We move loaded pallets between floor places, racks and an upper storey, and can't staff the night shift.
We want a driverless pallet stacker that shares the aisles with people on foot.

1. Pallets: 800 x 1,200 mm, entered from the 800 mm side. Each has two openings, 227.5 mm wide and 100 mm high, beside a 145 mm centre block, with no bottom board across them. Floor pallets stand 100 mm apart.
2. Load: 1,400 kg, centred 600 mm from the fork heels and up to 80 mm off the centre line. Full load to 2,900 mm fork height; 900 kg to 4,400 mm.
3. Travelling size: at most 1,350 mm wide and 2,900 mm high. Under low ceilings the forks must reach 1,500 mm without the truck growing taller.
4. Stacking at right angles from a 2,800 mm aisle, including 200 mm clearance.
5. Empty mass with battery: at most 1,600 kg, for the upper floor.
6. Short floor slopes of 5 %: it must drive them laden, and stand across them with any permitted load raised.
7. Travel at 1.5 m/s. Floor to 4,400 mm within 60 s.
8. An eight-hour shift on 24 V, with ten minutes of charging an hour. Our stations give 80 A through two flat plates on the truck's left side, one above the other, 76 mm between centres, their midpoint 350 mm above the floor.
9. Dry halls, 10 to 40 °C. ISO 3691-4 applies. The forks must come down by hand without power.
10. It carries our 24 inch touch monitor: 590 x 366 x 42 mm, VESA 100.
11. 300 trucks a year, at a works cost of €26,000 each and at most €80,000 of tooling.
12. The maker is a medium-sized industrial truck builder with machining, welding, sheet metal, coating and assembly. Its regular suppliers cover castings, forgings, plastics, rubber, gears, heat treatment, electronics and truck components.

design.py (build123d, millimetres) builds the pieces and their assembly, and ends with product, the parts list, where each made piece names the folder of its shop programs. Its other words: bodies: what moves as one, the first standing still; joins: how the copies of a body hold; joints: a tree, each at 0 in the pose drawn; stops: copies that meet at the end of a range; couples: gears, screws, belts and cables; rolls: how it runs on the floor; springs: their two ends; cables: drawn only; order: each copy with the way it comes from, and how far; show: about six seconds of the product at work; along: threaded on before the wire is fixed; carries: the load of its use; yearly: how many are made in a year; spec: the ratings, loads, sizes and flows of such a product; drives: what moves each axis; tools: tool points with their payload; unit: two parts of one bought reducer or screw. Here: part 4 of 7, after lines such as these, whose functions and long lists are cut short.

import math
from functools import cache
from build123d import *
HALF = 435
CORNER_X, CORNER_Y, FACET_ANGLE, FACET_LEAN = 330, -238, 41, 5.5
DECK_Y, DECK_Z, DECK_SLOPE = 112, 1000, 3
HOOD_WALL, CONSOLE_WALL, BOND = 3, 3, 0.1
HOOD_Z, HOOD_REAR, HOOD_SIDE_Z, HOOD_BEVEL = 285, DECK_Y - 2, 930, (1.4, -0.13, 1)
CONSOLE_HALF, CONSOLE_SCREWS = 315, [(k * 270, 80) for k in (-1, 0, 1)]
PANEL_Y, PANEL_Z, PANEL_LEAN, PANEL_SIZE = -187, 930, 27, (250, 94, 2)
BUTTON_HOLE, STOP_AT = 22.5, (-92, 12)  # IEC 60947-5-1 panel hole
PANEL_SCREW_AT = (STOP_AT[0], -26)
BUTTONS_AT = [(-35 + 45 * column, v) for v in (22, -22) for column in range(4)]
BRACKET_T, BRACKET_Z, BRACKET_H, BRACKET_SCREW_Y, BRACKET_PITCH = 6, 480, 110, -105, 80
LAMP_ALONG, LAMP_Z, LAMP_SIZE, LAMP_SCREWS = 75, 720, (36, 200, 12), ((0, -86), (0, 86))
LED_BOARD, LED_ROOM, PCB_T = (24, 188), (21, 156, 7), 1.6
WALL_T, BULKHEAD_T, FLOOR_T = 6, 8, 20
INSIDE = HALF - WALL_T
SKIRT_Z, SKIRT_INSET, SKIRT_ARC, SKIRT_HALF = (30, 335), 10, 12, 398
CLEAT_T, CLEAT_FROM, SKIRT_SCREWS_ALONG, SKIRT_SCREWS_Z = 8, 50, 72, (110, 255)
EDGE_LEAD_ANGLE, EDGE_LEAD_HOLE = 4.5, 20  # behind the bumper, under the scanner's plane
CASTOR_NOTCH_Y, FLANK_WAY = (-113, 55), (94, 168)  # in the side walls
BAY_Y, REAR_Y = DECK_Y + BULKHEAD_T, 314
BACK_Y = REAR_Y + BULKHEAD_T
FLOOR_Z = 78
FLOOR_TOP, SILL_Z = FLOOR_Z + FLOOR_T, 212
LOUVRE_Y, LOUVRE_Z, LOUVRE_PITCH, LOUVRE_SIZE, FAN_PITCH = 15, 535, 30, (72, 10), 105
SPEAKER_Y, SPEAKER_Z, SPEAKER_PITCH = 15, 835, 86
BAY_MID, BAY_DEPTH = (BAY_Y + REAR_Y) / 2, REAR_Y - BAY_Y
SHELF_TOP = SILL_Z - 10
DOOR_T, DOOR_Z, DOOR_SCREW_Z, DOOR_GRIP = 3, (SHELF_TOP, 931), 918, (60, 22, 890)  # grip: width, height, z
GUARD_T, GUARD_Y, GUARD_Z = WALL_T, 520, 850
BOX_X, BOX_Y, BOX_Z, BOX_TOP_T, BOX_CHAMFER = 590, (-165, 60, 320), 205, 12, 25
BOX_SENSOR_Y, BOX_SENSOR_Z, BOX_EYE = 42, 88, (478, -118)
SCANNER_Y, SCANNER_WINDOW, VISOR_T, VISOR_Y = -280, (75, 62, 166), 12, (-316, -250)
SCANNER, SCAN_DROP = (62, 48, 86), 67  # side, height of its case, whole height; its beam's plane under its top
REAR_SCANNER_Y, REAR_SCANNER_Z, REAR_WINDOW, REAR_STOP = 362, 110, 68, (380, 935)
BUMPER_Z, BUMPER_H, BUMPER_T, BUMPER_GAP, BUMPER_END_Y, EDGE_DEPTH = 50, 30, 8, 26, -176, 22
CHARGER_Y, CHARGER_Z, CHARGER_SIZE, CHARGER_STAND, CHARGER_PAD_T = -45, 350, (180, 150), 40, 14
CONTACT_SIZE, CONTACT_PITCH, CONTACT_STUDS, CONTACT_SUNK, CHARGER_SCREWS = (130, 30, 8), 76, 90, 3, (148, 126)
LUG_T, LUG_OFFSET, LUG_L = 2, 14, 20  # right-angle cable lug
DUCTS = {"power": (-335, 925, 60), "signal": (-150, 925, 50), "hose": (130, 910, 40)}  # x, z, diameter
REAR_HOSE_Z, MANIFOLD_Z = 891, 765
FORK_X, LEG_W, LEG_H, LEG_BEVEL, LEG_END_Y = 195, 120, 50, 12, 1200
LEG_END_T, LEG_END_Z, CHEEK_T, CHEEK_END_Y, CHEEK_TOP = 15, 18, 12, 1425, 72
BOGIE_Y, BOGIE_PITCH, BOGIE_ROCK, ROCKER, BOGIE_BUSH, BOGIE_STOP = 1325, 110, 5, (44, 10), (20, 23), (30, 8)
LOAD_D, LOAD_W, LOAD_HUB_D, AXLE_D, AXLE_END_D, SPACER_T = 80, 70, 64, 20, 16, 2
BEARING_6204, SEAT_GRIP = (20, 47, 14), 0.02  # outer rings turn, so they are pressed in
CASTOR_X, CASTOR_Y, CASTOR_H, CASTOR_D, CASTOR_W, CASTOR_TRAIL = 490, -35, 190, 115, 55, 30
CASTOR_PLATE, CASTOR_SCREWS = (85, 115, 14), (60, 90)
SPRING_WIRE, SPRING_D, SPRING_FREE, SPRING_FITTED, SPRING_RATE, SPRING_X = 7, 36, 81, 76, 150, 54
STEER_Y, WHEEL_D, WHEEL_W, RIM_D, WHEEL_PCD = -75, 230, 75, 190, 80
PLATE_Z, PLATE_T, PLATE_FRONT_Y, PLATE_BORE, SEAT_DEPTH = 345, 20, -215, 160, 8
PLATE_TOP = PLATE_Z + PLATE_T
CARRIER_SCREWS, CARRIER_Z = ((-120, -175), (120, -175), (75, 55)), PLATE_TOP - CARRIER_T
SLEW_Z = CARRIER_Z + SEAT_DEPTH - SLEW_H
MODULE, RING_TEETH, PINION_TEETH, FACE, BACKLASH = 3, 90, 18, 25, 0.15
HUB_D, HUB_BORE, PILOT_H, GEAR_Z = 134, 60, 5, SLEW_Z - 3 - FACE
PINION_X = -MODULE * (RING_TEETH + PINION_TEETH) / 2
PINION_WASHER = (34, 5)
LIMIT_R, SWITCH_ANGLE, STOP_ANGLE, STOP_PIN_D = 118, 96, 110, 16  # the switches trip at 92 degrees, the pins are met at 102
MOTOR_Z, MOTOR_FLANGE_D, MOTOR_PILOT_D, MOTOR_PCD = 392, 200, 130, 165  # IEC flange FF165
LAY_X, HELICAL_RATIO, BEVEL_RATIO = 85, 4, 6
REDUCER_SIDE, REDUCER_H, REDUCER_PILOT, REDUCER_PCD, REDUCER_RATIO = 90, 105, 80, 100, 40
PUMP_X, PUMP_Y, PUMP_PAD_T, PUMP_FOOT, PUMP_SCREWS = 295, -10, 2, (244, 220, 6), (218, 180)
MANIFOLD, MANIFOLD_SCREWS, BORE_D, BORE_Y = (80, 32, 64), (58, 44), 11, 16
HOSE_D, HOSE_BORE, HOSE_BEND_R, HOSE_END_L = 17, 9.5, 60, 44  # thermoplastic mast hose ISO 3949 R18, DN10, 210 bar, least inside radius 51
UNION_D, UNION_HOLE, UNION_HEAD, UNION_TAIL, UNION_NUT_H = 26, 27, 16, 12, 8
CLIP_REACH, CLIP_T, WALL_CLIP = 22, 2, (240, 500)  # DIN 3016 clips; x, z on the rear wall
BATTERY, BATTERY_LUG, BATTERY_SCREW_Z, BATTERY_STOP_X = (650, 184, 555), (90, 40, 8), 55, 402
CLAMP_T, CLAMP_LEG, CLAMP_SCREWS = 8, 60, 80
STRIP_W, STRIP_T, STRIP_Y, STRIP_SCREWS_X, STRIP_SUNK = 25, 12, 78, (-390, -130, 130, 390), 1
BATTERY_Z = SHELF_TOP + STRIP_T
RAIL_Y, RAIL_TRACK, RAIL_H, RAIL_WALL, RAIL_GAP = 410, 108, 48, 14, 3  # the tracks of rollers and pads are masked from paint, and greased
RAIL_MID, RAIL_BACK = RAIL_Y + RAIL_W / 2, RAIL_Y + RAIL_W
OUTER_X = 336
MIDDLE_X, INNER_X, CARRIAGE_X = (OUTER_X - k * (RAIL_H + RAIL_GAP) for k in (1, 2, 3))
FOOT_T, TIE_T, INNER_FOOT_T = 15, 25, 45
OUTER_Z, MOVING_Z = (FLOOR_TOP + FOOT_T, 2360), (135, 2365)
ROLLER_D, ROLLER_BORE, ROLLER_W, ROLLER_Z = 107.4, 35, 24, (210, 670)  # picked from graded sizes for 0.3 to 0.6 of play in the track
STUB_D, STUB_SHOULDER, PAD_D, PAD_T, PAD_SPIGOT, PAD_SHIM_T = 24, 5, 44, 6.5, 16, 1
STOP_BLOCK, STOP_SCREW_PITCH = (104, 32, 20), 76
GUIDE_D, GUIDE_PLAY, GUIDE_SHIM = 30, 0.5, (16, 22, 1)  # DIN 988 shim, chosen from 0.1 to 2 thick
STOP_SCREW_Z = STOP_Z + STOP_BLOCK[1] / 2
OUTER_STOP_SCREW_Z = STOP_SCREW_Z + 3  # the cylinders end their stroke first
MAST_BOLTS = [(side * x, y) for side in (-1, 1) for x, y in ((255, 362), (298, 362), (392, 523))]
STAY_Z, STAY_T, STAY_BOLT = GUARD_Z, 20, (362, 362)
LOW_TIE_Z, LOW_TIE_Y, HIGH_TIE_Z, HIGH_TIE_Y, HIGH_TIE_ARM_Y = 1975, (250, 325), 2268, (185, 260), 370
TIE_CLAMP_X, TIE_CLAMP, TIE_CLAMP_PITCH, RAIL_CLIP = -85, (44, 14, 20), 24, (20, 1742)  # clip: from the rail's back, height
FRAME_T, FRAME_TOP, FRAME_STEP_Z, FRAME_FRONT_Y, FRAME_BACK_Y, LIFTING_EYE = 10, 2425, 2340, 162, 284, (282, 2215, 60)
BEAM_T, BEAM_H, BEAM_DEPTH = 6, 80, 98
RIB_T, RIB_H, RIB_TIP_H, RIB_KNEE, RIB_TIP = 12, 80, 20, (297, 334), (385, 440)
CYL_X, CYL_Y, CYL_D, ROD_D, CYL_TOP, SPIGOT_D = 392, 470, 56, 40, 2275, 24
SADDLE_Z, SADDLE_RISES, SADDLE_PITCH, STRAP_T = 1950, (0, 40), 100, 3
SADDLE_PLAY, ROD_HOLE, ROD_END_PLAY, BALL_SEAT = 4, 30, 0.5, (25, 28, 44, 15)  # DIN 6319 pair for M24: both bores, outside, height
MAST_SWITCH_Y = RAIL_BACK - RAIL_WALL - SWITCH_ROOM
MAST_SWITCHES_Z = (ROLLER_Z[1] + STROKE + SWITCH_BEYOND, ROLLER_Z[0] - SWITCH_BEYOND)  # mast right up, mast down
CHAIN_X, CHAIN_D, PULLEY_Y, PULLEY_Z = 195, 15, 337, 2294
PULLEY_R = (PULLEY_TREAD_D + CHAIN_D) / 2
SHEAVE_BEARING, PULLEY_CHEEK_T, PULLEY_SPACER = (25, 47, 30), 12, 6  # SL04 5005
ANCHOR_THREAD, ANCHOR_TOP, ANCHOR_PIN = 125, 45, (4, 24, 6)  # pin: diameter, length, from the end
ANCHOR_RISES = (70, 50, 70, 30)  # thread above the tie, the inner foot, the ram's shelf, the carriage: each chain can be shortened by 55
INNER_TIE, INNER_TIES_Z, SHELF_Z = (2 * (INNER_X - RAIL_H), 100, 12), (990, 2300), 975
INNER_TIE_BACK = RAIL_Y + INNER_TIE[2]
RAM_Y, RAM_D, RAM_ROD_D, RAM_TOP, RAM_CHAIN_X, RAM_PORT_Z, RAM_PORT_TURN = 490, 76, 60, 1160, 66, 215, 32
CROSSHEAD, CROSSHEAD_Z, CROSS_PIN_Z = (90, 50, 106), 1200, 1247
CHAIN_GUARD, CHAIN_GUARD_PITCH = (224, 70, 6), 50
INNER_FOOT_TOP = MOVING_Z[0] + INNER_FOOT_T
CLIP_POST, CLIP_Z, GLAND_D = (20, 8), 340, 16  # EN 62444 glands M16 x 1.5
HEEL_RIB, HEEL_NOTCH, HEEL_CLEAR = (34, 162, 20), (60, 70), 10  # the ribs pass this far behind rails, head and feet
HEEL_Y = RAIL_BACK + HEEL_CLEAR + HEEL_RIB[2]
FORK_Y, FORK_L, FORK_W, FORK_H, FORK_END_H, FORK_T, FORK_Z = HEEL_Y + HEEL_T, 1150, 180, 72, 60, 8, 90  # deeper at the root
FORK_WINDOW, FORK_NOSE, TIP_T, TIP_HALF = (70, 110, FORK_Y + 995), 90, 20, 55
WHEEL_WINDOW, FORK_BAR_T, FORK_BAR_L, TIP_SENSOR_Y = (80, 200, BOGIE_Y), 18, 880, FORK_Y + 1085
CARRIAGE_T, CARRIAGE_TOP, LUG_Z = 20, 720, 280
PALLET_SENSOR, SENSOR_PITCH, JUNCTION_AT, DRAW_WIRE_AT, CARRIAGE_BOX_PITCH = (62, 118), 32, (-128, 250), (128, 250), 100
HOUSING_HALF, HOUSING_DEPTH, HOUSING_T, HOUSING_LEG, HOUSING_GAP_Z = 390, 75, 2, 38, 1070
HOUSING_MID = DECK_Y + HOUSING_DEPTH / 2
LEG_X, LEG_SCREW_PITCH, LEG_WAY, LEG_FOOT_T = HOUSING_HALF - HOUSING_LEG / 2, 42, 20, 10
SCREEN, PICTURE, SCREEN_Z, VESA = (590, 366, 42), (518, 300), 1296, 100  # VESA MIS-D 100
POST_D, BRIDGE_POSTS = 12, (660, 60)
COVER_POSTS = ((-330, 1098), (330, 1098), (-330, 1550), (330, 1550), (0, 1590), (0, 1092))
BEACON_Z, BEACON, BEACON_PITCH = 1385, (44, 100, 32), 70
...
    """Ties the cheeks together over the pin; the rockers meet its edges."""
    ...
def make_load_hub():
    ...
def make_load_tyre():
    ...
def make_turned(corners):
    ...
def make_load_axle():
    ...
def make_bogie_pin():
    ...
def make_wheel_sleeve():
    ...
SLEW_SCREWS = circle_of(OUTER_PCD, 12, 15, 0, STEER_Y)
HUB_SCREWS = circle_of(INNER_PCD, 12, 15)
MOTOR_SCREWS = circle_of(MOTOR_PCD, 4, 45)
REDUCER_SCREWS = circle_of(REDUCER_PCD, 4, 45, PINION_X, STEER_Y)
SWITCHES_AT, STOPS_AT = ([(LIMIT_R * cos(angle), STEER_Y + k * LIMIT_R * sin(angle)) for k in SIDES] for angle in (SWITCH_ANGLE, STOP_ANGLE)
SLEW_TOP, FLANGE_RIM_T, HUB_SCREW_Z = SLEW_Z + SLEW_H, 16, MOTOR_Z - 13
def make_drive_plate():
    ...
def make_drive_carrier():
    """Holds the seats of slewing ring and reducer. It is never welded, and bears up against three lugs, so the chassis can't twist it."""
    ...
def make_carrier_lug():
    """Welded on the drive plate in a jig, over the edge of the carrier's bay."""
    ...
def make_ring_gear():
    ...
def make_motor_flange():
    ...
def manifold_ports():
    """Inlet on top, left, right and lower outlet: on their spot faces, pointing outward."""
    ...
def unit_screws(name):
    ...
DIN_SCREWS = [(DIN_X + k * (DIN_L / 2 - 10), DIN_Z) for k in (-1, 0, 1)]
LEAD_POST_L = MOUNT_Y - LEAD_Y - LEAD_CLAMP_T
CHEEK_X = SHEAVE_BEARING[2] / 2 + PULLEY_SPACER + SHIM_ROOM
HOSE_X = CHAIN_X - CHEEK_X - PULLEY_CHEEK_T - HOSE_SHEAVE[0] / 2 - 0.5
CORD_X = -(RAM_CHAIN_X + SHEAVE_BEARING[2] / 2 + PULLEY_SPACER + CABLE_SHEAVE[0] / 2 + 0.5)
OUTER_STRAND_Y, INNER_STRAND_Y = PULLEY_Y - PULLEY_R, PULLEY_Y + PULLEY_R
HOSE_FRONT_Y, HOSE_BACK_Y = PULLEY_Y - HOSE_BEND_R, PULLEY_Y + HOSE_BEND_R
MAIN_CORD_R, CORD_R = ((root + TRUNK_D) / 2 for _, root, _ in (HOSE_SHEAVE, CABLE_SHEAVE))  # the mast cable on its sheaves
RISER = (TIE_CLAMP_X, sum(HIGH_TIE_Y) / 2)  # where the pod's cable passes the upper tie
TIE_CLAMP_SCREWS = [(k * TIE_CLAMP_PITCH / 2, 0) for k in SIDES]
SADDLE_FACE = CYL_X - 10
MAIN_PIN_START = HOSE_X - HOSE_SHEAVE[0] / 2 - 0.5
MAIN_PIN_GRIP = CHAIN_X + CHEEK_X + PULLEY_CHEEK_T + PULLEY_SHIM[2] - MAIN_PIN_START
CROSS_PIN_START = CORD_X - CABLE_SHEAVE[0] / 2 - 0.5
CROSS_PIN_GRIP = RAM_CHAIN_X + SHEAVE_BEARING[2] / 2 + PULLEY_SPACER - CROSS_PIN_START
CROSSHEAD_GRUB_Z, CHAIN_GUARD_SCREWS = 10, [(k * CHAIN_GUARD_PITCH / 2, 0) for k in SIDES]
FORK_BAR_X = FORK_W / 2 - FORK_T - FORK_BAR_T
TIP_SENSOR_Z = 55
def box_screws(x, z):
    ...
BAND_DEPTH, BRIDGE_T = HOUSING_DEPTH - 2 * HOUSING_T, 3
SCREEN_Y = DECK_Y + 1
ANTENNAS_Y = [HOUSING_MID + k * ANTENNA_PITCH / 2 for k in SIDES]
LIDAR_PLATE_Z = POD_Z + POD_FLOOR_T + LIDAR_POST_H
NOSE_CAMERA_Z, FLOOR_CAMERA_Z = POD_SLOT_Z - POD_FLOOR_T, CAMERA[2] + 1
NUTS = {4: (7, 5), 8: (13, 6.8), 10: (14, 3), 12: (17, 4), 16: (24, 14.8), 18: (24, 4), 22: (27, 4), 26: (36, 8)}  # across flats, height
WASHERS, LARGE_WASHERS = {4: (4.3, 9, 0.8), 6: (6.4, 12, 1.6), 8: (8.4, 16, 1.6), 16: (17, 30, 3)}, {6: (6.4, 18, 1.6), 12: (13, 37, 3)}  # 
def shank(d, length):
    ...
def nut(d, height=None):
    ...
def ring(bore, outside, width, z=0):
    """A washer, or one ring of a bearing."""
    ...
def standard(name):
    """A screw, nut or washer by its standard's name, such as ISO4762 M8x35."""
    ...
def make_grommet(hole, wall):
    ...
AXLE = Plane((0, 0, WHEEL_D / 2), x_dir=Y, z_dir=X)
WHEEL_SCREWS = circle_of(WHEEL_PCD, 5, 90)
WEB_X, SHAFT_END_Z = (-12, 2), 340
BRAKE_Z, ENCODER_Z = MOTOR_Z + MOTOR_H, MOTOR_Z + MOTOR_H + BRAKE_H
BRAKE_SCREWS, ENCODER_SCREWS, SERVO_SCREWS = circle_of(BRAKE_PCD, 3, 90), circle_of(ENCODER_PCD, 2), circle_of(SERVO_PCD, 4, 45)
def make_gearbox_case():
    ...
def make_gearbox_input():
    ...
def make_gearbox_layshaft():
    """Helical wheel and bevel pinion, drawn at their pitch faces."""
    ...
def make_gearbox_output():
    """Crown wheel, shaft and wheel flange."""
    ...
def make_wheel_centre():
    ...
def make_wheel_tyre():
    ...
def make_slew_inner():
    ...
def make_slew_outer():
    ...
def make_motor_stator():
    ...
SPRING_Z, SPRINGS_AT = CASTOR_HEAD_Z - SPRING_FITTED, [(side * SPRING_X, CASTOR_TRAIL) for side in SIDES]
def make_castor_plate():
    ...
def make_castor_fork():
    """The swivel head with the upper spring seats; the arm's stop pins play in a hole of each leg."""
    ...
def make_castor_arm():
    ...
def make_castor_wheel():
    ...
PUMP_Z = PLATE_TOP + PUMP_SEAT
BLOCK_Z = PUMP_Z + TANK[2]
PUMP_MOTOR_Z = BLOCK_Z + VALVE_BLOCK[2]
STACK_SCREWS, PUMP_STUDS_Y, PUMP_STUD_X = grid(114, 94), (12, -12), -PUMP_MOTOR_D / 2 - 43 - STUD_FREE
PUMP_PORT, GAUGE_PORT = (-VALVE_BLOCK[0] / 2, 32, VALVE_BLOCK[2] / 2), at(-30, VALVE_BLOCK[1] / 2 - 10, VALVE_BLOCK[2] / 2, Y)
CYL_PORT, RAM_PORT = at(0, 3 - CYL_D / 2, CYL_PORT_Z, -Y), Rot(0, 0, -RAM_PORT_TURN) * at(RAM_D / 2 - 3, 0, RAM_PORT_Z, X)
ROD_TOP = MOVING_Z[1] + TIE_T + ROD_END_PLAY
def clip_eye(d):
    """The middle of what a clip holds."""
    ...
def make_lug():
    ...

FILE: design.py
def make_fan():
    with BuildPart() as fan:
        extrude(rounded(120, 120, 8), 25)
        turned([(22, 4), (57, 4), (57, 25), (22, 25)], mode=CUT)
        for k in range(4):
            extrude(outline([(24, 3), (54, 3), (40, 40), (3, 54), (3, 24)]).rotate(Axis.Z, 90 * k), 4, mode=CUT)
        for k in range(7):
            extrude(outline([(-12, 7), (-10, 7), (12, 22), (10, 22)], SIDE.offset(20)).rotate(Axis.Z, 360 * k / 7), 34)
        holes(CLEAR[4], 25, grid(FAN_PITCH, FAN_PITCH))
    return fan.part


def make_speaker():
    with BuildPart() as speaker:
        extrude(rounded(24, SPEAKER_PITCH + 14, 8), 3)
        turned([(0, 0), (38, 0), (38, 6), (24, 20), (24, 30), (0, 30)])
        turned([(0, 0), (35, 0), (8, 14), (0, 12)], mode=CUT)
        holes(CLEAR[4], 3, [(0, k * SPEAKER_PITCH / 2) for k in SIDES])
    return speaker.part


def make_scanner():
    """Hangs under the visor: case above, optics below."""
    side, case, height = SCANNER
    with BuildPart() as scanner:
        extrude(rounded(side, side, 8), -case)
        turned([(0, -case), (29, -case), (24, -height, 4), (0, -height)])
        holes(4, 10, SCANNER_HOLES, level(-10))
    return scanner.part


def make_safety_edge():
    line = bumper_line()
    with BuildPart() as edge:
        extrude(folded(shifted(line, -EDGE_DEPTH), EDGE_DEPTH - BOND, level(BUMPER_Z)), BUMPER_H / 2, both=True)
        rim = Wire(blended(shifted(line, -EDGE_DEPTH)))
        fillet([e for e in edge.edges() if e.bounding_box().size.Z < 1 and rim.distance_to((e.position_at(0.5).X, e.position_at(0.5).Y, 0)) < 0.1], BUMPER_H / 2 - 2)
    return edge.part


def make_box_sensor():
    """Screws in from outside."""
    return make_turned([(0, -14), (9, -14), (9, 0), (19, 0), (19, 14), (16, 18), (13, 18), (13, 16), (0, 16)])


PROXIMITY_L = 60


@cache
def make_proximity_switch():
    return make_turned([(0, 0), (5.5, 0), (6, 0.5), (6, PROXIMITY_L - 10), (4, PROXIMITY_L - 10), (4, PROXIMITY_L), (0, PROXIMITY_L)])


@cache
def make_light_sensor():
    with BuildPart() as sensor:
        extrude(rounded(SENSOR_PITCH + 12, 26, 3), 18)
        bosses(14, 3, plane=level(-3))
        holes(CLEAR[4], 18, [(k * SENSOR_PITCH / 2, 0) for k in SIDES])
    return sensor.part


def carriage_box(width, depth):
    extrude(rounded(width, CARRIAGE_BOX_PITCH + 18, 6), 4)
    extrude(rounded(width, CARRIAGE_BOX_PITCH - 20, 8), depth)
    holes(CLEAR[6], 4, box_screws(0, 0))


def make_junction_box():
    with BuildPart() as box:
        carriage_box(60, 44)
    return box.part


def make_height_encoder():
    with BuildPart() as encoder:
        carriage_box(56, 30)
        bosses(50, 22, plane=level(30))
    return encoder.part


def make_wire_eye():
    with BuildPart() as eye:
        turned([(0, 8), (4, 8), (4, 0), (2.5, 0), *shank(5, 10)])
    return eye.part


def make_screen_case():
    width, height, depth = SCREEN
    with BuildPart() as case:
        extrude(rounded(width, height, 2), -28)
        extrude(rounded(400, 280, 20, plane=level(-28)), 28 - depth)
        extrude(rounded(width - 20, height - 14, 8), -3, mode=CUT)
        extrude(rounded(width - 14, height - 8, 10), 1.5)
        extrude(rounded(width - 20, height - 14, 8), 1.5, mode=CUT)
        holes(4, 10, grid(VESA, VESA), level(-depth))
    return case.part


def make_screen_glass():
    with BuildPart() as glass:
        extrude(rounded(SCREEN[0] - 22.5, SCREEN[1] - 16.5, 7, plane=level(-3)), 4)
        extrude(rounded(PICTURE[0] + 2.5, PICTURE[1] + 2.5, 0), 1, mode=CUT)
    return glass.part


def make_screen_panel():
    with BuildPart() as panel:
        extrude(rounded(*PICTURE, 0), 1)
    return panel.part


def make_beacon():
    width, height, depth = BEACON
    with BuildPart() as lamp:
        loft([rounded(width, height, 7), rounded(width - 8, height - 10, 6, plane=level(depth))], ruled=True)
        fillet(lamp.edges().group_by(Axis.Z)[-1], 4)
        holes(4, 10, [(0, k * BEACON_PITCH / 2) for k in SIDES])
    return lamp.part


def make_antenna():
    with BuildPart() as antenna:
        turned([(0, -9), (5, -9), (5, 0), (9, 0), (9, 22, 3), (0, 22)])
        turned([(0, 0), (7.5, 0), (7.5, 60), (5.5, 70), (4.5, ANTENNA_L, 3), (0, ANTENNA_L)], at(0, 0, 13, Y))
    return antenna.part


BUTTON_L = 48


def button_body():
    turned([(0, 7), (13, 7), (14.5, 5), (14.5, 0), (11, 0), (11, -16), (10, -16), (10, -BUTTON_L), (0, -BUTTON_L)])


@cache
def make_button():
    with BuildPart() as button:
        button_body()
        turned([(0, 7), (10.5, 7), (10.5, 11, 2), (0, 11)])
    return button.part

def make_selector():
    with BuildPart() as selector:
        button_body()
        extrude(rounded(7, 26, 3, plane=level(7)).rotate(Axis.Z, -45), 16)
    return selector.part


def make_key_switch():
    with BuildPart() as switch:
        button_body()
        bosses(19, 7, plane=level(7))
        extrude(outline([(-4, 14), (4, 14), (11, 22, 3), (11, 42, 6), (-11, 42, 6), (-11, 22, 3)], SIDE.offset(-1.5)), 3)
        # The second key hangs from the first by a ring.
        hanging = Plane(Pos(0, -7, 36) * Rot(PANEL_LEAN, 0, 0))
        turned([(9.5, -1), (11, -1), (11, 1), (9.5, 1)], hanging.location * Pos(0, -10))
        extrude(outline(both_sides([(9, -18, 4), (9, -34, 4), (4, -36), (4, -58, 2)]), hanging), 1.25, both=True)
    return switch.part


def make_stop_body():
    with BuildPart() as stop:
        button_body()
        bosses(18, 13, plane=level(7))
    return stop.part


def make_stop_knob():
    return make_turned([(0, 20), (14, 20), (29, 24), (29, 34, 5), (14, 39, 30), (0, 39)])


LIDAR_BASE = 62


def make_lidar():
    with BuildPart() as lidar:
        extrude(rounded(LIDAR_PITCH + 18, LIDAR_PITCH + 8, 10), LIDAR_BASE)
        turned([(0, LIDAR_BASE), (LIDAR_D / 2, LIDAR_BASE), (LIDAR_D / 2, LIDAR_BASE + 18), (LIDAR_D / 2 - 3, LIDAR_BASE + 18), (LIDAR_D / 2 - 6, LIDAR_BASE + 44), (LIDAR_D / 2 - 3, LIDAR_BASE + 44), (LIDAR_D / 2 - 3, LIDAR_BASE + 52, 3), (0, LIDAR_BASE + 52)])
        holes(5, 12, grid(LIDAR_PITCH, LIDAR_PITCH - 10))
    return lidar.part


@cache
def make_camera():
    with BuildPart() as camera:
        extrude(rounded(*CAMERA[:2], 8), CAMERA[2])
        holes(4, 8, [(k * CAMERA_PITCH / 2, 0) for k in SIDES])
    return camera.part


# ---------------------------------------------------------------- where the copies stand

TURN = Rot(0, 0, 180)
STEER = Pos(0, STEER_Y, 0)
WHEEL = STEER * AXLE.location
REDUCER = Pos(PINION_X, STEER_Y, 0)
PINION = REDUCER * Rot(0, 0, 180 + 180 / PINION_TEETH)
PUMP = Pos(PUMP_X, PUMP_Y, 0)
MANIFOLD_AT = Pos(MANIFOLD_X, BACK_Y, MANIFOLD_Z)
CHARGER = at(-HALF - CHARGER_STAND, CHARGER_Y, CHARGER_Z, -X)
FAN, SPEAKER = at(-INSIDE, LOUVRE_Y, LOUVRE_Z, X), at(INSIDE, SPEAKER_Y, SPEAKER_Z, -X)
SOCKET = at(PLUG_X, REAR_Y, PLUG_Z, -Y)
HOOD_SOCKET, HOOD_SPLITTER = at(HOOD_PLUG_X, DECK_Y, HOOD_PLUG_Z, -Y), TOP_PLANE.offset(-CONSOLE_INSET - CONSOLE_WALL - BOND).location * Pos(0, SPLITTER_Y - HOOD_REAR)
UNION = Pos(HOSE_X, HOSE_FRONT_Y, LOW_TIE_Z)
TIE_CLAMP_AT = Pos(TIE_CLAMP_X, LOW_TIE_Y[0], LOW_TIE_Z + TIE_T / 2)
PRESSURE_SENSOR = PUMP * Pos(0, 0, BLOCK_Z) * GAUGE_PORT
SCREEN_AT = at(0, SCREEN_Y, SCREEN_Z, -Y)
PANEL = PANEL_PLANE.location
POD, POD_DECK = Pos(0, 0, POD_Z), Pos(0, 0, POD_Z + POD_FLOOR_T)
MOUNT = at(0, MOUNT_Y, 0, -Y)
IO_PLACE = MOUNT * Pos(*IO_AT, IO_STAND)
JUNCTION, DRAW_WIRE = (at(x, HEEL_Y, z, -Y) for x, z in (JUNCTION_AT, DRAW_WIRE_AT))
VISOR_Z, BRIDGE_Y = SCANNER_WINDOW[2] - VISOR_T, SCREEN_Y + SCREEN[2] + BRIDGE_T


def pair(x, y=0, z=0):
    """Left and right."""
    return [Pos(side * x, y, z) for side in SIDES]


def facing(x, y=0, z=0):
    """Left and right; the left one is turned round."""
    return [Pos(-x, y, z) * TURN, Pos(x, y, z)]


def flipped(z):
    """Left and right; the left one is turned over."""
    return [Pos(0, 0, z) * Rot(0, 180, 0), Pos(0, 0, z)]


def plates(x, thickness, y=0, z=0):
    """Left and right, for upright plates whose inner faces lie at x."""
    return [Pos(-x - thickness, y, z), Pos(x, y, z)]


def outward(x, y, z):
    """Left and right, pointing away from the middle."""
    return [at(side * x, y, z, side * X) for side in SIDES]


def on(bases, spots=((0, 0),), z=0, under=False):
    """Places at spots on each base, at a height; under: pointing down."""
    return [base * Pos(*spot, z) * Rot(180 * under, 0, 0) for base in (bases if isinstance(bases, list) else [bases]) for spot in spots]


def two(pitch, across=False):
    return [(0, k * pitch / 2) if across else (k * pitch / 2, 0) for k in SIDES]


HERE = Location()
LOAD_WHEELS = [at(side * FORK_X, y, AXLE_Z, X) for side in SIDES for y in LOAD_AXLES_Y]
LOAD_BEARINGS = [wheel * Pos(0, 0, z) for wheel in LOAD_WHEELS for z in (-LOAD_W / 2, LOAD_W / 2 - BEARING_6204[2])]
BOGIES = [at(side * FORK_X, BOGIE_Y, AXLE_Z, X) for side in SIDES]
SCANNERS = [Pos(0, SCANNER_Y, VISOR_Z), *(Pos(0, 0, BOX_Z - BOX_TOP_T) * flank_scanner(side) for side in SIDES), Pos(0, REAR_SCANNER_Y, REAR_SCANNER_Z) * TURN]
CASTORS, CYLINDERS = pair(CASTOR_X, CASTOR_Y), pair(CYL_X, CYL_Y)
STUBS = [place for x in (MIDDLE_X, INNER_X, CARRIAGE_X) for z in ROLLER_Z for place in outward(x, RAIL_MID, z)]
PULLEYS = [*outward(CHAIN_X, PULLEY_Y, PULLEY_Z), *outward(RAM_CHAIN_X, RAM_Y, CROSS_PIN_Z)]
MAIN_PINS, CROSS_PIN = outward(MAIN_PIN_START, PULLEY_Y, PULLEY_Z), at(CROSS_PIN_START, RAM_Y, CROSS_PIN_Z, X)
ANCHOR_SEATS = [*pair(CHAIN_X, OUTER_STRAND_Y, LOW_TIE_Z + TIE_T), *pair(CHAIN_X, INNER_STRAND_Y, INNER_FOOT_TOP), *pair(RAM_CHAIN_X, RAM_Y - PULLEY_R, SHELF_Z + TIE_T), *pair(RAM_CHAIN_X, RAM_Y + PULLEY_R, LUG_Z + TIE_T)]
ANCHORS = [seat * Pos(0, 0, ANCHOR_RISES[k // 2]) for k, seat in enumerate(ANCHOR_SEATS)]
STOP_SEATS = [place for x, z in ((MIDDLE_X, STOP_SCREW_Z), (INNER_X, STOP_SCREW_Z), (OUTER_X, OUTER_STOP_SCREW_Z)) for place in outward(x, RAIL_MID, z)]
GUIDE_SEATS = on([*STOP_SEATS[:2], *STOP_SEATS[4:]], z=-RAIL_WALL - STOP_BLOCK[2], under=True)
CYLINDER_ENDS = [*pair(CYL_X, CYL_Y, ROD_TOP), at(0, RAM_Y, MOVING_Z[0], -Z), *on(CYLINDERS, z=FLOOR_TOP, under=True)]
ROD_SHOULDERS = on(CYLINDERS, z=MOVING_Z[1] - BALL_SEAT[3])
TIE_CLAMP_SEATS = on(TIE_CLAMP_AT * at(0, 0, 0, -Y), TIE_CLAMP_SCREWS, TIE_CLAMP[1])
MAST_SEATS = [*on(HERE, MAST_BOLTS, OUTER_Z[0]), *pair(*STAY_BOLT, STAY_Z + STAY_T)]
LIGHT_SENSORS = [*(at(side * PALLET_SENSOR[0], HEEL_Y, PALLET_SENSOR[1], -Y) for side in SIDES), *(at(side * FORK_X, TIP_SENSOR_Y, TIP_SENSOR_Z, -Y) for side in SIDES)]
LAMPS = [lamp_plane(side).location for side in SIDES]
BEACONS, ANTENNAS = outward(HOUSING_HALF, HOUSING_MID, BEACON_Z), [at(HOUSING_HALF, y, ANTENNA_Z, X) for y in ANTENNAS_Y]
CAMERAS = [POD_DECK * at(0, FLOOR_CAMERA_Y, FLOOR_CAMERA_Z, -Z), POD_DECK * at(0, CAMERA_Y - POD_FLOOR_T, NOSE_CAMERA_Z, -Y) * Rot(0, 0, 90)]
CONTROLS = on(PANEL, [*BUTTONS_AT, STOP_AT], PANEL_SIZE[2])
REAR_STOPS = [at(side * REAR_STOP[0], BACK_Y, REAR_STOP[1], Y) for side in SIDES]
CLAMPS = facing(BATTERY[0] / 2, BAY_MID, SHELF_TOP)
SENSING_GAP = 2
CLIP_POST_AT = (HOSE_X + CLIP_REACH, HOSE_BACK_Y + clip_eye(HOSE_D)[1])
STRAND_CLIPS = [at(side * CLIP_POST_AT[0], CLIP_POST_AT[1], CLIP_Z, -Y) * Rot(0, 0, 90 + 90 * side) for side in SIDES]
LEAD_CLIP = at(RAIL_CLIP[0] - OUTER_X, RAIL_Y, RAIL_CLIP[1], -Y)
WALL_CLIPS = [at(side * WALL_CLIP[0], BACK_Y, WALL_CLIP[1], Y) * Rot(0, 0, 90) for side in SIDES]
LIVE_STUDS, SPARE_STUDS = (grid(CONTACT_STUDS, CONTACT_PITCH)[k : k + 2] for k in (2, 0))

PLACES = {
    "Mast guard": plates(INSIDE, GUARD_T),
    "Mast lug": flipped(STAY_Z - STAY_T / 2),
    "Door bar": plates(INSIDE - DOOR_T - BULKHEAD_T, BULKHEAD_T, BAY_MID, DOOR_SCREW_Z),
    "Battery door": plates(INSIDE - DOOR_T, DOOR_T, BAY_MID),
    "Battery clamp": CLAMPS,
    "Slide strip": [Pos(0, BAY_MID + k * STRIP_Y, SHELF_TOP) for k in SIDES],
    "Skirt cleat": [Pos(facet_point(0, CLEAT_INSET + CLEAT_T / 2, side)) * Rot(0, 0, 90 - side * (90 - FACET_ANGLE)) for side in SIDES],
    "Safety scanner": SCANNERS,
    "Console bracket": [Pos(x, 0) for x, _ in CONSOLE_SCREWS],
    "Carrier lug": [Pos(x, y, PLATE_TOP) * Rot(0, 0, angle) for (x, y), angle in zip(CARRIER_SCREWS, (90, -90, 0))],
    "Castor shim": pair(CASTOR_X, CASTOR_Y, CASTOR_H),
    "Castor plate": CASTORS,
    "Castor fork": CASTORS,
    "Castor arm": CASTORS,
    "Castor spring": on(CASTORS, SPRINGS_AT, SPRING_Z),
    "Castor wheel": [castor * at(0, CASTOR_TRAIL, CASTOR_D / 2, X) for castor in CASTORS],
    "Side sensor": outward(BOX_X, BOX_SENSOR_Y, BOX_SENSOR_Z),
    "Bumper post": bumper_places(SKIRT_INSET),
    "Charge contact": on(CHARGER, two(CONTACT_PITCH, True), CHARGER_PAD_T - CONTACT_SUNK),
    "Leg": pair(FORK_X, DECK_Y, LEG_Z + LEG_H / 2),
    "Leg end": pair(FORK_X, LEG_END_Y + LEG_END_T, (LEG_END_Z + FLOOR_Z) / 2),
    "Wheel cheek": [leg * cheek for leg in pair(FORK_X) for cheek in plates(CHEEK_GAP / 2, CHEEK_T)],
    "Bogie stop": pair(FORK_X, BOGIE_Y, BOGIE_STOP_Z),
    "Bogie rocker": [leg * rocker for leg in pair(FORK_X, BOGIE_Y, AXLE_Z) for rocker in plates(ROCKER_X, ROCKER[1])],
    "Bogie bush": [place for bogie in BOGIES for k in SIDES for place in on(bogie, z=k * ROCKER_X, under=k < 0)],
    "Bogie pin": BOGIES,
    "Load hub": LOAD_WHEELS,
    "Load tyre": LOAD_WHEELS,
    "Load axle": LOAD_WHEELS,
    "Wheel sleeve": LOAD_WHEELS,
    "Wheel spacer": [place for wheel in LOAD_WHEELS for k in SIDES for place in on(wheel, z=k * LOAD_W / 2, under=k < 0)],
    "Load bearing inner": LOAD_BEARINGS,
    "Load bearing outer": LOAD_BEARINGS,
    "Limit switch": [*on(HERE, SWITCHES_AT, GEAR_Z + FACE + 10 + SENSING_GAP), *(at(-MIDDLE_X - STUB_SHOULDER - ROLLER_W - SENSING_GAP, MAST_SWITCH_Y, z, -X) for z in MAST_SWITCHES_Z)],
    "Hose end": [*(MANIFOLD_AT * port for port in manifold_ports()), PUMP * Pos(0, 0, BLOCK_Z) * at(*PUMP_PORT, -X), *(place * CYL_PORT for place in CYLINDERS), Pos(0, RAM_Y) * RAM_PORT, *on(UNION, z=-UNION_HEAD, under=True), *on(UNION, z=TIE_T + UNION_TAIL)],
    "Switch nut": [*on(HERE, SWITCHES_AT, PLATE_TOP), *(at(-OUTER_X, MAST_SWITCH_Y, z, -X) for z in MAST_SWITCHES_Z)],
    "Sensor nut": on(outward(BOX_X, BOX_SENSOR_Y, BOX_SENSOR_Z), z=-WALL_T, under=True),
    "Charge lug": on(CHARGER, LIVE_STUDS, -NUTS[8][1], under=True),
    "Hose clip": [*WALL_CLIPS, STRAND_CLIPS[1]],
    "Cable clip": STRAND_CLIPS[:1],
    "Clip post": pair(*CLIP_POST_AT),
    "Cable gland": [at(-HOSE_X, PULLEY_Y - MAIN_CORD_R, LOW_TIE_Z, -Z), at(*RISER, HIGH_TIE_Z, -Z), at(CORD_X, RAM_Y - CORD_R, SHELF_Z, -Z)],
    "Lead post": on(MOUNT, [(x, LEAD_Z) for x in LEAD_POSTS_X]),
    "Lead clamp": [Pos(0, LEAD_Y, LEAD_Z) * Rot(angle, 0, 0) for angle in (0, 180)],
    "Standoff": on(MOUNT, grid(*IO_SCREWS, *IO_AT)),
    "Board plug": on(IO_PLACE, IO_HEADERS, PCB_T),
    "Outer rail": facing(OUTER_X, RAIL_MID),
    "Moving rail": [*facing(MIDDLE_X, RAIL_MID), *facing(INNER_X, RAIL_MID)],
    "Mast stay": flipped(STAY_Z + STAY_T / 2),
    "Frame plate": plates(OUTER_X - FRAME_T, FRAME_T),
    "Cylinder saddle": [side * Pos(0, 0, rise) for side in facing(CYL_X, CYL_Y, SADDLE_Z) for rise in SADDLE_RISES],
    "Cylinder strap": facing(CYL_X, CYL_Y, SADDLE_Z),
    "Lift barrel": CYLINDERS,
    "Lift rod": CYLINDERS,
    "Cylinder washer": CYLINDER_ENDS,
    "Spherical washer": ROD_SHOULDERS,
    "Cone seat": ROD_SHOULDERS,
    "Chain keeper": pair(CHAIN_X, PULLEY_Y, MOVING_Z[1]),
    "Pulley cheek": [pulley * cheek for pulley in pair(CHAIN_X, PULLEY_Y, PULLEY_Z) for cheek in plates(CHEEK_X, PULLEY_CHEEK_T)],
    "Head gusset": plates(MIDDLE_X - RIB_T - 1, RIB_T, z=MOVING_Z[1] + TIE_T),
    "Inner tie": [Pos(0, INNER_TIE_BACK, z) for z in INNER_TIES_Z],
    "Stop block": on(STOP_SEATS, z=-RAIL_WALL - STOP_BLOCK[2]),
    "Guide shim": GUIDE_SEATS,
    "Guide pad": on(GUIDE_SEATS, z=GUIDE_SHIM[2]),
    "Roller stub": STUBS,
    "Roller inner": on(STUBS, z=STUB_SHOULDER),
    "Roller outer": on(STUBS, z=STUB_SHOULDER),
    "Pad shim": on(STUBS, z=STUB_SHOULDER + ROLLER_W),
    "Thrust pad": on(STUBS, z=STUB_SHOULDER + ROLLER_W + PAD_SHIM_T),
    "Chain pulley": PULLEYS,
    "Pulley bearing inner": on(PULLEYS, z=-SHEAVE_BEARING[2] / 2),
    "Pulley bearing outer": on(PULLEYS, z=-SHEAVE_BEARING[2] / 2),
    "Pulley washer": [place for pulley in PULLEYS for k in SIDES for place in on(pulley, z=k * SHEAVE_BEARING[2] / 2, under=k < 0)],
    "Pulley shim": [*(place for pulley in PULLEYS[:2] for k in SIDES for place in on(pulley, z=k * CHEEK_X, under=k > 0)), *on(PULLEYS[:2], z=CHEEK_X + PULLEY_CHEEK_T)],
    "Hose sheave": outward(HOSE_X, PULLEY_Y, PULLEY_Z),
    "Cable sheave": [at(CORD_X, RAM_Y, CROSS_PIN_Z, X)],
    "Pulley pin": MAIN_PINS,
    "Circlip": [*on(MAIN_PINS, z=MAIN_PIN_GRIP + 0.05), *on(CROSS_PIN, z=CROSS_PIN_GRIP + 0.05)],
    "Chain anchor": ANCHORS,
    "Anchor pin": [anchor * at(-ANCHOR_PIN[1] / 2, 0, ANCHOR_PIN[2] - ANCHOR_THREAD, X) for anchor in ANCHORS],
    "Carriage plate": plates(CARRIAGE_X - CARRIAGE_T, CARRIAGE_T),
    "Chain lug": pair(RAM_CHAIN_X, RAM_Y + PULLEY_R, LUG_Z),
    "Fork": pair(FORK_X, FORK_Y, FORK_Z),
    "Fork tip": pair(FORK_X, FORK_Y + FORK_L - FORK_NOSE, FORK_Z),
    "Heel rib": [leg * rib for leg in pair(FORK_X, HEEL_Y, FORK_Z - FORK_H) for rib in pair(FORK_BAR_X + HEEL_RIB[0] / 2)],
    "Fork bar": [fork * bar for fork in pair(FORK_X, FORK_Y, FORK_Z - FORK_T) for bar in plates(FORK_BAR_X, FORK_BAR_T)],
    "Tip bracket": pair(FORK_X, TIP_SENSOR_Y + WALL_T, TIP_SENSOR_Z),
    "Light sensor": LIGHT_SENSORS,
    "Housing foot": pair(LEG_X, HOUSING_MID, DECK_Z),
    "Cover post": [at(x, DECK_Y + HOUSING_T, z, Y) for x, z in COVER_POSTS],
    "Bridge post": [at(x, DECK_Y + HOUSING_T, z, Y) for x, z in grid(*BRIDGE_POSTS, y=SCREEN_Z)],
    "Beacon": BEACONS,
    "Antenna": ANTENNAS,
    "Antenna nut": on(ANTENNAS, z=-HOUSING_T, under=True),
    "Lidar post": on(POD_DECK, LIDAR_POSTS),
    "Camera": CAMERAS,
    "Hood bracket": flipped(BRACKET_Z),
    "Console washer": console_screw_places(),
    "Lamp lens": LAMPS,
    "Lamp board": LAMPS,
    "Black button": CONTROLS[:3],
    "Green button": CONTROLS[3:5],
    "Mode selector": CONTROLS[5:7],
    "Stop button body": [CONTROLS[8], *REAR_STOPS],
    "Stop button knob": [CONTROLS[8], *REAR_STOPS],
    "Panel nut": [*on(CONTROLS, z=-PANEL_SIZE[2] - CONSOLE_WALL, under=True), *on(REAR_STOPS, z=-BULKHEAD_T, under=True)],
}

# Screws in tapped steel go in with medium threadlocker.
FASTENERS = {
    "Axle screw": ("ISO4026 M6x10", [at(side * FORK_X + k * (LEG_W - CHEEK_T) / 2, BOGIE_Y, AXLE_Z - AXLE_D / 2 - 10, -Z) for side in SIDES for k in SIDES]),
    "Castor screw": ("ISO10642 M10x30", on(CASTORS, grid(*CASTOR_SCREWS), BOX_Z)),
    "Scanner screw": ("ISO4762 M4x20", on(SCANNERS[::3], SCANNER_HOLES, VISOR_T)),
    "Flank screw": ("ISO10642 M4x20", on(SCANNERS[1:3], SCANNER_HOLES, BOX_TOP_T)),
    "Skirt screw": ("ISO7380 M8x16", SKIRT_SCREWS),
    "Bumper screw": ("ISO4762 M8x40", on(bumper_places(SKIRT_INSET + WALL_T), under=True)),
    "Pad screw": ("ISO10642 M6x20", on(CHARGER, grid(*CHARGER_SCREWS), CHARGER_PAD_T)),
    "Contact stud": ("ISO10642 M8x35", on(PLACES["Charge contact"], two(CONTACT_STUDS), CONTACT_SIZE[2])),
    "Contact nut": ("ISO4032 M8", on(CHARGER, grid(CONTACT_STUDS, CONTACT_PITCH), under=True)),
    "Lug nut": ("ISO4032 M8", [*on(CHARGER, SPARE_STUDS, -NUTS[8][1], under=True), *on(PLACES["Charge lug"], z=LUG_T)]),
    "Fan screw": ("ISO4762 M4x30", on(FAN, grid(FAN_PITCH, FAN_PITCH), 25)),
    "Speaker screw": ("ISO4762 M4x8", on(SPEAKER, two(SPEAKER_PITCH, True), 3)),
    "Carrier washer": ("ISO7089 M16", on(HERE, CARRIER_SCREWS, CARRIER_Z, under=True)),
    "Carrier screw": ("ISO4762 M16x50", on(HERE, CARRIER_SCREWS, CARRIER_Z - WASHERS[16][2], under=True)),
    "Slew screw": ("ISO4762 M8x40", on(HERE, SLEW_SCREWS, PLATE_TOP)),
    "Hub screw": ("ISO4762 M8x100", on(STEER, HUB_SCREWS, HUB_SCREW_Z)),
    "Limit screw": ("ISO4762 M10x20", on(STEER, [(LIMIT_R, 0)], GEAR_Z + FACE)),
    "Steering stop": ("ISO4762 M16x40", on(HERE, STOPS_AT, PLATE_TOP)),
    "Wheel screw": ("ISO4762 M12x30", on(WHEEL, WHEEL_SCREWS, WEB_X[0], under=True)),
    "Motor screw": ("ISO4762 M10x25", on(STEER, MOTOR_SCREWS, MOTOR_Z + 12)),
    "Brake screw": ("ISO4762 M6x60", on(STEER, BRAKE_SCREWS, ENCODER_Z)),
    "Encoder screw": ("ISO4762 M4x10", on(STEER, ENCODER_SCREWS, ENCODER_Z + 2)),
    "Reducer screw": ("ISO4762 M6x25", on(HERE, REDUCER_SCREWS, PLATE_TOP + 12)),
    "Servo screw": ("ISO4762 M5x20", on(REDUCER, SERVO_SCREWS, PLATE_TOP + REDUCER_H + 8)),
    "Pinion screw": ("ISO4762 M8x20", on(PINION, z=GEAR_Z - PINION_WASHER[1], under=True)),
    "Pump washer": ("ISO7089 M8", on(PUMP, grid(*PUMP_SCREWS), PLATE_TOP)),
    "Clip screw": ("ISO4762 M6x10", on([*WALL_CLIPS, *STRAND_CLIPS, LEAD_CLIP], z=CLIP_T)),
    "Tie clamp washer": ("ISO7089 M6", TIE_CLAMP_SEATS),
    "Tie clamp screw": ("ISO7380 M6x25", on(TIE_CLAMP_SEATS, z=WASHERS[6][2])),
    "Union screw": ("ISO7380 M8x16", [at(HOSE_X, HOSE_FRONT_Y - UNION_D / 2 - 16, LOW_TIE_Z + TIE_T / 2, -Y)]),  # its tip keeps the union from turning as the hoses are fitted
    "Lead post screw": ("ISO10642 M6x16", on(PLACES["Lead post"], z=-MOUNT_T, under=True)),
    "Lead clamp washer": ("ISO7089 M6", on(PLACES["Lead post"], z=LEAD_POST_L + 2 * LEAD_CLAMP_T)),
    "Lead clamp screw": ("ISO4762 M6x35", on(PLACES["Lead post"], z=LEAD_POST_L + 2 * LEAD_CLAMP_T + WASHERS[6][2])),
    "Pump screw": ("ISO4762 M8x25", on(PUMP, grid(*PUMP_SCREWS), PUMP_Z + PUMP_FOOT[2])),
    "Stack screw": ("ISO4762 M6x90", on(PUMP, STACK_SCREWS, PUMP_MOTOR_Z + 8)),
    "Manifold screw": ("ISO4762 M6x40", on(MANIFOLD_AT * at(0, 0, 0, Y), grid(*MANIFOLD_SCREWS), MANIFOLD[1])),
    "Mount screw": ("ISO4762 M6x12", on(MOUNT, MOUNT_BOLTS)),
    "Unit screw": ("ISO4762 M5x10", on(MOUNT, [spot for name in UNITS for spot in unit_screws(name)], 5)),
    "Hood socket screw": ("ISO4762 M5x12", on(HOOD_SOCKET, two(HOOD_PLUG_PITCH), 5)),
    "Rail screw": ("ISO7380 M5x6", on(MOUNT, DIN_SCREWS, 1)),
    "Board screw": ("ISO4762 M3x6", on(IO_PLACE, grid(*IO_SCREWS), PCB_T)),
    "Socket screw": ("ISO4762 M5x20", [at(x, BACK_Y, z, Y) for x, z in PLUG_SCREWS]),
    "Clamp screw": ("ISO4762 M8x16", on(CLAMPS, [(CLAMP_X - BATTERY[0] / 2, y) for _, y in two(CLAMP_SCREWS, True)], CLAMP_T)),
    "Battery screw": ("ISO4762 M8x20", outward(BATTERY[0] / 2 + CLAMP_T, BAY_MID, BATTERY_Z + BATTERY_SCREW_Z)),
    "Battery stop": ("ISO4762 M10x16", pair(BATTERY_STOP_X, BAY_MID, SHELF_TOP)),

    "Strip screw": ("ISO10642 M6x20", on(Pos(0, BAY_MID), STRIP_SCREWS, BATTERY_Z - STRIP_SUNK)),
    "Door screw": ("ISO7380 M8x12", outward(INSIDE, BAY_MID, DOOR_SCREW_Z)),
    "Mast washer": ("ISO7089 M16", MAST_SEATS),
    "Foot bolt": ("ISO4762 M16x35", on(MAST_SEATS[:-2], z=WASHERS[16][2])),
    "Stay bolt": ("ISO4762 M16x40", on(MAST_SEATS[-2:], z=WASHERS[16][2])),
    "Strap screw": ("ISO4762 M8x16", [place for rise in SADDLE_RISES for place in on(outward(SADDLE_FACE + STRAP_T, CYL_Y, SADDLE_Z + rise + TIE_T / 2), two(SADDLE_PITCH))]),
    "Cylinder screw": ("ISO4762 M12x30", on(CYLINDER_ENDS, z=LARGE_WASHERS[12][2])),
    "Stop screw": ("ISO4762 M12x30", on(STOP_SEATS, two(STOP_SCREW_PITCH))),
    "Crosshead screw": ("ISO4026 M8x12", [at(0, RAM_Y - SPIGOT_D / 2 - 12, CROSSHEAD_Z + CROSSHEAD_GRUB_Z, -Y)]),
    "Guard screw": ("ISO4762 M8x16", on(Pos(0, RAM_Y), CHAIN_GUARD_SCREWS, CROSSHEAD_Z + CROSSHEAD[2] + CHAIN_GUARD[2])),
    "Anchor collar": ("ISO4032 M16", ANCHOR_SEATS),
    "Anchor nut": ("ISO4032 M16", [place for k, seat in enumerate(ANCHOR_SEATS) for place in on(seat, z=-(INNER_FOOT_T if k in (2, 3) else TIE_T), under=True)]),
    "Sensor screw": ("ISO4762 M4x25", on(LIGHT_SENSORS, two(SENSOR_PITCH), 18)),
    "Box screw": ("ISO4762 M6x16", on([JUNCTION, DRAW_WIRE], box_screws(0, 0), 4)),
    "Housing screw": ("ISO4762 M8x16", on(HERE, LEG_SCREWS, DECK_Z - WALL_T, under=True)),
    "Beacon screw": ("ISO4762 M4x10", on(BEACONS, two(BEACON_PITCH, True), -HOUSING_T, under=True)),
    "Screen screw": ("ISO4762 M4x10", on(at(0, BRIDGE_Y, SCREEN_Z, Y), grid(VESA, VESA))),
    "Bridge screw": ("ISO4762 M5x12", on(at(0, BRIDGE_Y, SCREEN_Z, Y), grid(*BRIDGE_POSTS))),
    "Back screw": ("ISO7380 M5x12", on(PLACES["Cover post"], z=BAND_DEPTH + HOUSING_T)),
    "Pod screw": ("ISO7380 M6x10", on(POD_DECK, POD_FEET)),
    "Post screw": ("ISO7380 M6x12", on(POD, LIDAR_POSTS, under=True)),
    "Lidar plate screw": ("ISO4762 M6x16", on(HERE, LIDAR_POSTS, LIDAR_PLATE_Z + MOUNT_T)),
    "Lidar screw": ("ISO4762 M5x16", on(HERE, grid(LIDAR_PITCH, LIDAR_PITCH - 10, y=LIDAR_Y), LIDAR_PLATE_Z, under=True)),
    "Bracket screw": ("ISO7380 M4x8", on(POD_DECK, [*CAMERA_SCREWS, *HUB_SCREWS_AT], POD_FLOOR_T)),
    "Camera screw": ("ISO4762 M4x10", on(CAMERAS, two(CAMERA_PITCH), -POD_FLOOR_T, under=True)),
    "Shell screw": ("ISO7380 M4x8", [POD * place for place in pod_screw_places()]),
    "Lamp screw": ("ISO7380 M4x25", on(LAMPS, LAMP_SCREWS, LAMP_SIZE[2])),
    "Lamp washer": ("ISO7089 M4", on(LAMPS, LAMP_SCREWS, -HOOD_WALL, under=True)),
    "Lamp nut": ("ISO10511 M4", on(LAMPS, LAMP_SCREWS, -HOOD_WALL - WASHERS[4][2], under=True)),
    "Button plate screw": ("ISO7380 M4x12", on(PANEL, [PANEL_SCREW_AT], PANEL_SIZE[2])),
    "Button plate nut": ("ISO10511 M4", on(PANEL, [PANEL_SCREW_AT], -CONSOLE_WALL, under=True)),
    "Hood screw": ("ISO7380 M6x12", [*on(outward(HALF, BRACKET_SCREW_Y, BRACKET_Z), two(BRACKET_PITCH, True)), *on(console_screw_places(), z=LARGE_WASHERS[6][2])]),
}
GROMMETS = {  # hole, wall, places
    "Power grommet": (DUCTS["power"][2], BULKHEAD_T, [at(DUCTS["power"][0], DECK_Y, DUCTS["power"][1], Y)]),
    "Signal grommet": (DUCTS["signal"][2], BULKHEAD_T, [at(DUCTS["signal"][0], y, DUCTS["signal"][1], Y) for y in (DECK_Y, REAR_Y)]),
    "Hose grommet": (DUCTS["hose"][2], BULKHEAD_T, [at(MANIFOLD_X, DECK_Y, HOSE_DUCT_Z, Y), at(MANIFOLD_X, REAR_Y, REAR_HOSE_Z, Y)]),
    "Charger grommet": (22, WALL_T, [at(-HALF, y, z, X) for y, z in CHARGER_WAYS]),
    "Flank grommet": (22, WALL_T, outward(INSIDE, *FLANK_WAY)),
    "Skirt grommet": (EDGE_LEAD_HOLE, WALL_T, [on_bow(EDGE_LEAD_ANGLE, CLEAT_INSET)]),
    "Deck grommet": (LEG_WAY, WALL_T + LEG_FOOT_T, pair(LEG_X, HOUSING_MID, DECK_Z - WALL_T)),
    "Pod grommet": (22, BEAM_T + POD_FLOOR_T, on(POD, [POD_WAY], -BEAM_T)),
}
PLACES.update({name: places for name, (_, _, places) in GROMMETS.items()})
PLACES.update({name: places for name, (_, places) in FASTENERS.items()})
PLACES.update({name: [MOUNT * Pos(*UNITS[name][:2])] for name in UNITS})
PLACES.update({name: [MOUNT * Pos(MODULES[name][0], DIN_Z)] for name in MODULES})


def copies(name, piece=None):
    piece = piece or (make_grommet(*GROMMETS[name][:2]) if name in GROMMETS else standard(FASTENERS[name][0]))
    return [place * piece for place in PLACES[name]]


if __name__ == "__main__":
    assembly = Compound(children=[
        Pos(0, 0, FLOOR_Z) * make_floor(),  # Floor-1
        Pos(0, BAY_Y, 0) * make_bulkhead(),  # Bulkhead-1
        Pos(0, BACK_Y, 0) * make_rear_wall(),  # Rear wall-1
        Pos(-HALF, 0, 0) * make_left_wall(),  # Left wall-1
        Pos(INSIDE, 0, 0) * make_right_wall(),  # Right wall-1
        HERE * make_deck(),  # Deck-1
        Pos(0, BAY_MID, SHELF_TOP - BULKHEAD_T) * make_battery_shelf(),  # Battery shelf-1
        Pos(0, 0, PLATE_Z) * make_drive_plate(),  # Drive plate-1
        *copies("Carrier lug", make_carrier_lug()),  # Carrier lug
        Pos(0, 0, CARRIER_Z) * make_drive_carrier(),  # Drive carrier-1
        HERE * make_skirt(),  # Skirt-1
        *copies("Skirt cleat", make_skirt_cleat()),  # Skirt cleat
        Pos(0, REAR_SCANNER_Y, REAR_SCANNER_Z) * make_rear_visor(),  # Rear visor-1
        Pos(0, 0, VISOR_Z) * make_visor(),  # Visor-1
        HERE * make_scanner_niche(),  # Scanner niche-1
        Pos(0, 0, BOX_Z - BOX_TOP_T) * make_left_stabiliser_top(),  # Left stabiliser top-1
        Pos(0, 0, BOX_Z - BOX_TOP_T) * make_right_stabiliser_top(),  # Right stabiliser top-1
        HERE * make_left_stabiliser_wall(),  # Left stabiliser wall-1
        HERE * make_stabiliser_wall(),  # Stabiliser wall-1
        *copies("Mast guard", make_mast_guard()),  # Mast guard
        *copies("Mast lug", make_mast_lug()),  # Mast lug
        *copies("Door bar", make_door_bar()),  # Door bar
        *copies("Console bracket", make_console_bracket()),  # Console bracket
        Pos(-HALF, CHARGER_Y, CHARGER_Z) * make_charger_mount(),  # Charger mount-1
        *copies("Leg", make_leg()),  # Leg
        *copies("Leg end", make_leg_end()),  # Leg end
        *copies("Wheel cheek", make_wheel_cheek()),  # Wheel cheek
        *copies("Bogie stop", make_bogie_stop()),  # Bogie stop
        *copies("Bogie rocker", make_bogie_rocker()),  # Bogie rocker
        *copies("Bogie bush", ring(BOGIE_BUSH[0] + 0.04, BOGIE_BUSH[1] + 0.04, ROCKER[1])),  # Bogie bush
        *copies("Bogie pin", make_bogie_pin()),  # Bogie pin
        *copies("Load hub", make_load_hub()),  # Load hub
        *copies("Load tyre", make_load_tyre()),  # Load tyre
        *copies("Load bearing inner", ring(BEARING_6204[0], 28.6, BEARING_6204[2])),  # Load bearing inner
        *copies("Load bearing outer", ring(29.2, *BEARING_6204[1:])),  # Load bearing outer
        *copies("Wheel sleeve", make_wheel_sleeve()),  # Wheel sleeve
        *copies("Wheel spacer", ring(AXLE_D + 0.1, 28, SPACER_T)),  # Wheel spacer
        *copies("Load axle", make_load_axle()),  # Load axle
        *copies("Castor shim", make_castor_shim()),  # Castor shim
        *copies("Castor plate", make_castor_plate()),  # Castor plate
        *copies("Castor fork", make_castor_fork()),  # Castor fork
        *copies("Castor arm", make_castor_arm()),  # Castor arm
        *copies("Castor spring", ring(SPRING_D - 2 * SPRING_WIRE, SPRING_D, SPRING_FITTED)),  # Castor spring
        *copies("Castor wheel", make_castor_wheel()),  # Castor wheel
        *copies("Side sensor", make_box_sensor()),  # Side sensor
        *copies("Sensor nut", nut(18)),  # Sensor nut
        *copies("Safety scanner", make_scanner()),  # Safety scanner
        *copies("Bumper post", make_bumper_post()),  # Bumper post
        HERE * make_bumper_rail(),  # Bumper rail-1
        HERE * make_safety_edge(),  # Safety edge-1
        CHARGER * make_charger_pad(),  # Charger pad-1
        *copies("Charge contact", make_charge_contact()),  # Charge contact
        *copies("Charge lug", make_lug()),  # Charge lug
        STEER * Pos(0, 0, SLEW_Z) * make_slew_outer(),  # Slewing ring outer-1
        STEER * Pos(0, 0, SLEW_Z) * make_slew_inner(),  # Slewing ring inner-1
        STEER * Pos(0, 0, GEAR_Z) * make_ring_gear(),  # Ring gear-1
        STEER * Pos(0, 0, SLEW_TOP) * make_motor_flange(),  # Motor flange-1
        STEER * make_gearbox_case(),  # Gearbox case-1
        STEER * make_gearbox_input(),  # Gearbox input-1
        STEER * Pos(LAY_X, 0, 0) * make_gearbox_layshaft(),  # Gearbox layshaft-1
        WHEEL * make_gearbox_output(),  # Gearbox output-1
        WHEEL * make_wheel_centre(),  # Drive wheel centre-1
        WHEEL * make_wheel_tyre(),  # Drive wheel tyre-1
        STEER * Pos(0, 0, MOTOR_Z) * make_motor_stator(),  # Traction stator-1
